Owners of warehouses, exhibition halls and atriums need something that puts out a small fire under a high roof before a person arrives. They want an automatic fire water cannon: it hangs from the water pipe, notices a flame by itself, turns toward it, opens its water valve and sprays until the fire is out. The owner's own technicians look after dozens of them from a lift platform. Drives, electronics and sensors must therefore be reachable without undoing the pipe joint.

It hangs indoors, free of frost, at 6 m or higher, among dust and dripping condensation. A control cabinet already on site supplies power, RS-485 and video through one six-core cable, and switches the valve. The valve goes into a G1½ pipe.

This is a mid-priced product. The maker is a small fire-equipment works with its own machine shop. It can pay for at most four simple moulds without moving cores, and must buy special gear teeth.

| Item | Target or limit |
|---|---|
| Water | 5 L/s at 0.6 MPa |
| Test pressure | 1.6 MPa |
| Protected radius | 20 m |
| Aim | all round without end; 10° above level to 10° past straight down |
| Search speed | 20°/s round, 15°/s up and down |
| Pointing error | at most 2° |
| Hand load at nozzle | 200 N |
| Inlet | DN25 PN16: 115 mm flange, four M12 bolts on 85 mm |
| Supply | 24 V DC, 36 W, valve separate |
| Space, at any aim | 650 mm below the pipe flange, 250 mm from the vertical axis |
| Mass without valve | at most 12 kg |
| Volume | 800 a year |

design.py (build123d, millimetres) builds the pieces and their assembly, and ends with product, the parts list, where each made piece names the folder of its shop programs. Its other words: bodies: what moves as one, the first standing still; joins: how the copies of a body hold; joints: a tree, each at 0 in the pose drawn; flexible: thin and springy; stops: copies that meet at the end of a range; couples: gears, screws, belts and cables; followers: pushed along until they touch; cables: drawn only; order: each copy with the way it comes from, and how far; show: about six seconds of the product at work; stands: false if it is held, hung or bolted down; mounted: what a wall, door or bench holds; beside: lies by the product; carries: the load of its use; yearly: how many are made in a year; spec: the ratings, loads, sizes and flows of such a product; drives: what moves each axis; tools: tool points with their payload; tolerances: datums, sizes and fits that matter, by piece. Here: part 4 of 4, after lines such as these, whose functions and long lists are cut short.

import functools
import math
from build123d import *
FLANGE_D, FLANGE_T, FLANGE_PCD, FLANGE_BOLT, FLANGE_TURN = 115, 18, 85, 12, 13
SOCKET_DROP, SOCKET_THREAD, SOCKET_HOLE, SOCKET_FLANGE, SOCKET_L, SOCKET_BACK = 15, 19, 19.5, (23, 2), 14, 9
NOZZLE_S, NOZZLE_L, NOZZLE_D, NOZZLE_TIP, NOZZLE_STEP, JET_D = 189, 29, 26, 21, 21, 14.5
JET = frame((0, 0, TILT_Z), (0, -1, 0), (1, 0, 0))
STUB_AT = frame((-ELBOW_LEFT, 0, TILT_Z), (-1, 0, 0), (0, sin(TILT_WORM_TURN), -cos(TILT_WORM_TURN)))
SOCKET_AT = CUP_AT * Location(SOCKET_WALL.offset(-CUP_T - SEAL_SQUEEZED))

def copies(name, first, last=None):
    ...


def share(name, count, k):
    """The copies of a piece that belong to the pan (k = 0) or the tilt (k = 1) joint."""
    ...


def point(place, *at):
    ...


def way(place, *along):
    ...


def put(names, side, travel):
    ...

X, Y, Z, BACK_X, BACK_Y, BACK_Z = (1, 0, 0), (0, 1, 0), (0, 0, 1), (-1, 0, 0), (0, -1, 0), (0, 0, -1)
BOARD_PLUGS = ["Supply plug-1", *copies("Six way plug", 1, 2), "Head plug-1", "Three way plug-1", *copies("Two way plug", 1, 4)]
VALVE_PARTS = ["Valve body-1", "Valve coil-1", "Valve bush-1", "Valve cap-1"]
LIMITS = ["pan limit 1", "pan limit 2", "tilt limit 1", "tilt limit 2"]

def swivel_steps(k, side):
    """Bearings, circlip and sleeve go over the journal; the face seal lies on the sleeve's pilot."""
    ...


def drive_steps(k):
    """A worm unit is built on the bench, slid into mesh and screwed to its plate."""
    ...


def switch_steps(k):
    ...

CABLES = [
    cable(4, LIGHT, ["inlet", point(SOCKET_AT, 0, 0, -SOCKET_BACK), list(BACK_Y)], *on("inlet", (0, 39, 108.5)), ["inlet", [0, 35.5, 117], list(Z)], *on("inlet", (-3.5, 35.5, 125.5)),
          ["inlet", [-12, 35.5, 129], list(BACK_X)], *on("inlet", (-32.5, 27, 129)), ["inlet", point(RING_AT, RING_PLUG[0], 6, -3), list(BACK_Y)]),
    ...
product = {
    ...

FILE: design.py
    # The gearmotor gives 0.45 N m rated and 0.85 N m at the driver's 1.2 A; the worm passes 40 % and holds without a brake. Speeds are those at light load.
    "drives": [{"joint": "pan", "by": ["Gearmotor-1", "Gearmotor shaft-1"], "rated": 10.8, "peak": 20, "speed": 20, "brake": False},
               {"joint": "tilt", "by": ["Gearmotor-2", "Gearmotor shaft-2"], "rated": 14.4, "peak": 27, "speed": 15, "brake": False}],
    "tools": [{"on": "Nozzle-1", "at": point(JET, 0, 0, NOZZLE_S + NOZZLE_L), "payload_kg": 0.5}],
    "followers": [{"joint": name, "between": [f"Switch lever-{k + 1}", "Pan cam-1" if k < 2 else "Tilt cam-1"], "toward": -1} for k, name in enumerate(LIMITS)],
    # Rails: 24 V 3 A from the decoder box through socket and slip ring to J1, fused on the controller; 5 V 0.5 A from its converter.
    # Surges and the motors' braking are clamped at 42 V, under the bridges' 45 V, the capacitors' 50 V and the converter's 72 V.
    # The stop key of the control box drops this 24 V and the valve's, so both drives stop and the valve shuts; both boxes are cabinets of their own.
    # Pan gearmotor and encoder: H-bridge U3 (limit 1.2 A), J2, six cores. Tilt gearmotor and encoder: H-bridge U4, J3, six cores.
    # Infrared board with three detectors, lamp and camera: 5 V, three analogue inputs and video on J4, six cores through the M8 plug. UV sensor: 5 V and a pulse input on J5.
    # Tilt limit switches: inputs on J6 and J7. Pan home switches: inputs on J8 and J9. RS-485 and video leave by J1, slip ring and socket.
    # The valve's two flying leads go to the relay of the decoder box.
    "cables": CABLES,
    # The leads go in with the pieces that they end on, which these steps leave out. In service cable cup and base pan slide along the stem,
    # and the hood, which has no lead, comes off over the upright barrel once the M8 plug, the nozzle and the sensor head are off
    "order": [
        {"put": ["Stem-1"]}, put("Pan key-1", BACK_Y, 10),
        {"group": "pan wheel", "steps": [{"put": ["Pan wheel-1"]}, put("Pan rim-1", BACK_Z, 15)]}, put("@pan wheel", Z, 80),
        {"group": "chassis", "steps": [{"put": ["Chassis-1"]}, put(copies("Cover nut", 1, 4) + copies("Foot nut", 1, 3) + copies("Board standoff", 1, 4) + ["Ring pin nut-1"], BACK_Z, 15),
                                       put(copies("Cover nut", 5, 8) + copies("Bracket nut", 1, 2), Z, 15), put(["Chassis grommet-1", "Harness grommet-1"], Z, 15), put("Ring pin-1", Z, 45)]},
        put("@chassis", Z, 60), *swivel_steps(0, Z), put("S bend-1", Z, 15), put(share("Swivel screw", 4, 0), BACK_Z, 230),
        *drive_steps(0), put("Pan cam-1", BACK_Z, 160), *switch_steps(0),
        put(["Slip ring hub-1", "Slip ring case-1"], BACK_Z, 150), put(copies("Ring screw", 1, 4), BACK_Z, 30), put(copies("Cup post", 1, 4), BACK_Z, 10),
        {"group": "controller", "steps": [{"put": ["Controller board-1"]}, put(BOARD_PLUGS, Z, 10)]},
        put("@controller", Z, 60), put(copies("Board screw", 1, 4), Z, 15),
        {"group": "spigot", "steps": [{"put": ["Spigot-1"]}, put("Port seal-2", BACK_X, 15)]},
        {"group": "tilt swivel", "steps": [{"put": ["Elbow-1"]}, put("Stub shaft-1", BACK_X, 20), put("Cross pin-1", Z, 45), put("Spigot seal-1", X, 20), put("@spigot", X, 18),
                                           put("Bearing cap-1", X, 50), *swivel_steps(1, X)]},
        put("@tilt swivel", BACK_X, 15), put(share("Swivel screw", 4, 1), BACK_X, 120),
        put("Shield-1", BACK_X, 110), put("Shield tie-1", BACK_X, 10), put(copies("Shield screw", 1, 3), BACK_X, 45), put(["Stub inner ring-1", "Stub outer ring-1"], BACK_X, 35),
        {"put": ["Tilt key-1"], "path": [way(STUB_AT, 4, 0, 0), [-25, 0, 0]]},

        put(copies("Tie rod", 1, 3), BACK_X, 100), put(copies("Rod screw", 1, 3), X, 15),
        {"group": "liner", "steps": [{"put": ["Slot liner-1"]}, put(copies("Liner standoff", 1, 3), X, 15)]},
        {"group": "upright", "steps": [{"put": ["Upright-1"]}, put(copies("Bracket nut", 3, 4) + ["Clip nut-1"], X, 10), put("Stub housing-1", X, 15), put(copies("Housing screw", 1, 3), BACK_X, 15),
                                       put(copies("Bundle tie", 1, 2), BACK_X, 10), put("Loop tie-1", X, 10), put("@liner", X, 15), put(copies("Liner screw", 1, 3), BACK_X, 10)]},
        {"put": ["@upright"], "path": [[-75, 0, 0], [0, 0, 280]]}, put(copies("Rod screw", 4, 6), BACK_X, 15), put(copies("Foot screw", 1, 3), Z, 15),
        {"group": "tilt wheel", "steps": [{"put": ["Tilt wheel-1"]}, put("Tilt rim-1", BACK_X, 15), put("Stop pin-1", X, 15)]},
        put("@tilt wheel", BACK_X, 30), put("Stub circlip-1", BACK_X, 10),
        put("Tilt cam-1", BACK_X, 15), put(copies("Cam washer", 1, 3), BACK_X, 5), put(copies("Cam screw", 1, 3), BACK_X, 20), *drive_steps(1), *switch_steps(1),
        {"group": "uv sensor", "steps": [{"put": ["UV clip-1"]}, put("UV sensor-1", Z, 15)]}, put("@uv sensor", BACK_X, 30), put("Clip screw-1", BACK_X, 10),
        {"group": "base pan", "steps": [{"put": ["Base pan-1"]}, put("Felt ring-1", Z, 45)]}, put("@base pan", BACK_Z, 180),
        put(copies("Sealing washer", 5, 8), BACK_Z, 40), put(copies("Base screw", 1, 4), BACK_Z, 50),
        {"group": "socket", "steps": [{"put": ["Socket-1"]}, put("Socket gasket-1", way(SOCKET_AT, *Z), 16)]},
        {"group": "cup", "steps": [{"put": ["Cable cup-1"]}, {"put": ["@socket"], "path": [way(SOCKET_AT, 0, 0, -SOCKET_L), [0, 0, 45]]}, put("Socket nut-1", way(SOCKET_AT, *Z), 15)]},
        put("@cup", BACK_Z, 145), put(copies("Sealing washer", 1, 4), BACK_Z, 5), put(copies("Cup screw", 1, 4), BACK_Z, 15),
        put("Stem seal-1", BACK_Z, 120), put("Lock nut-1", BACK_Z, 30), {"group": "flange", "steps": [{"put": ["Flange-1"]}, put("Port seal-1", Z, 20)]}, put("@flange", BACK_Z, 20),
        {"group": "uv head", "steps": [{"put": ["UV holder-1"]}, put("Quartz window-1", Z, 10)]},
        {"group": "hood", "steps": [{"put": ["Hood-1"]}, put("@uv head", Z, 40), put("UV nut-1", BACK_Z, 290),
                                    put("Eye screw-1", Z, 15), put("Eye washer-1", BACK_Z, 290), put("Eye lock nut-1", BACK_Z, 290)]},
        put("@hood", Z, 290), put(copies("Cover screw", 1, 4), Z, 40),
        {"group": "barrel", "steps": [{"put": ["Barrel-1"]}, put("Straightener-1", Y, 90), put("Port seal-3", Y, 15), put("Nozzle seal-1", BACK_Y, 15)]}, put("@barrel", BACK_Y, 85),
        put("Barrel nut-1", BACK_Y, 170),
        {"group": "camera", "steps": [{"put": ["Camera holder-1"]}, put(["Camera-1", "Camera lens-1"], BACK_Y, 35)]},
        {"group": "infrared board", "steps": [{"put": ["Infrared board-1"]}, put([*copies("Detector", 1, 3), "Sensor plug-1", "Camera plug-1"], X, 10)]},
        {"group": "sensors", "steps": [{"put": ["Sensor housing-1"]}, put("Eye screw-2", BACK_Z, 15), put(copies("Infrared filter", 1, 2), X, 35),
                                       {"put": ["Lamp-1"], "path": [[0, 10, 0], [30, 0, 0]]}, put("Holder gasket-1", BACK_X, 5), put("@camera", BACK_X, 10),
                                       put(copies("Holder screw", 1, 2), X, 45), put("Cable bush-1", X, 45),
                                       put(copies("Sensor post", 1, 3), X, 40), put("@infrared board", X, 30), put("Slit mask-1", X, 25), put(copies("Sensor screw", 1, 3), X, 35), put("Sensor socket-1", Y, 12),
                                       put("Lid gasket-1", X, 10), put("Sensor lid-1", X, 10), put(copies("Lid screw", 1, 4), X, 10)]},
        put("@sensors", BACK_Y, 80), put("Housing set screw-1", BACK_X, 10), put("Nozzle-1", BACK_Y, 20),
        {"put": ["Lead plug-1"], "path": [[0, 7, 0], [0, 0, -13], [0, -9, 0], [30, 0, 0]]},
        put(VALVE_PARTS, Z, 200),
    ],
    "show": [{"move": {"tilt": 90}, "seconds": 1.2}, {"move": {"pan": -120, "tilt": 45}, "seconds": 1.4}, {"move": {"pan": 70}, "seconds": 1.6},
             {"move": {"pan": 30, "tilt": -15}, "seconds": 1}, {"light": True, "seconds": 0.4}, {"move": {"pan": 0, "tilt": 0}, "seconds": 0.8}],
    "carries": [{"on": ["Nozzle-1"], "newtons": 175, "way": list(Y)}],  # the jet's reaction
    "stands": False,
    "mounted": ["Flange-1"],
    "beside": VALVE_PARTS,
    "spec": {
        "grams": 10000,
        "volts": 24, "watts": 36,
        "mates": [["Flange-1", f"PCD {FLANGE_PCD}"]],
        "loads": [{"in": name, "bar": 16} for name in ("Stem-1", "S bend-1", "Elbow-1", "Barrel-1")]
                 + [{"on": "Nozzle-1", "newtons": 200, "way": list(side)} for side in (X, BACK_Z)],  # the test pressure, and a fitter's hand
        "flows": [{"of": "water", "bar": 6, "in": [0, 0, 1.5], "out": point(JET, 0, 0, NOZZLE_S + NOZZLE_L - 2), "bore": 14}],
    },
}
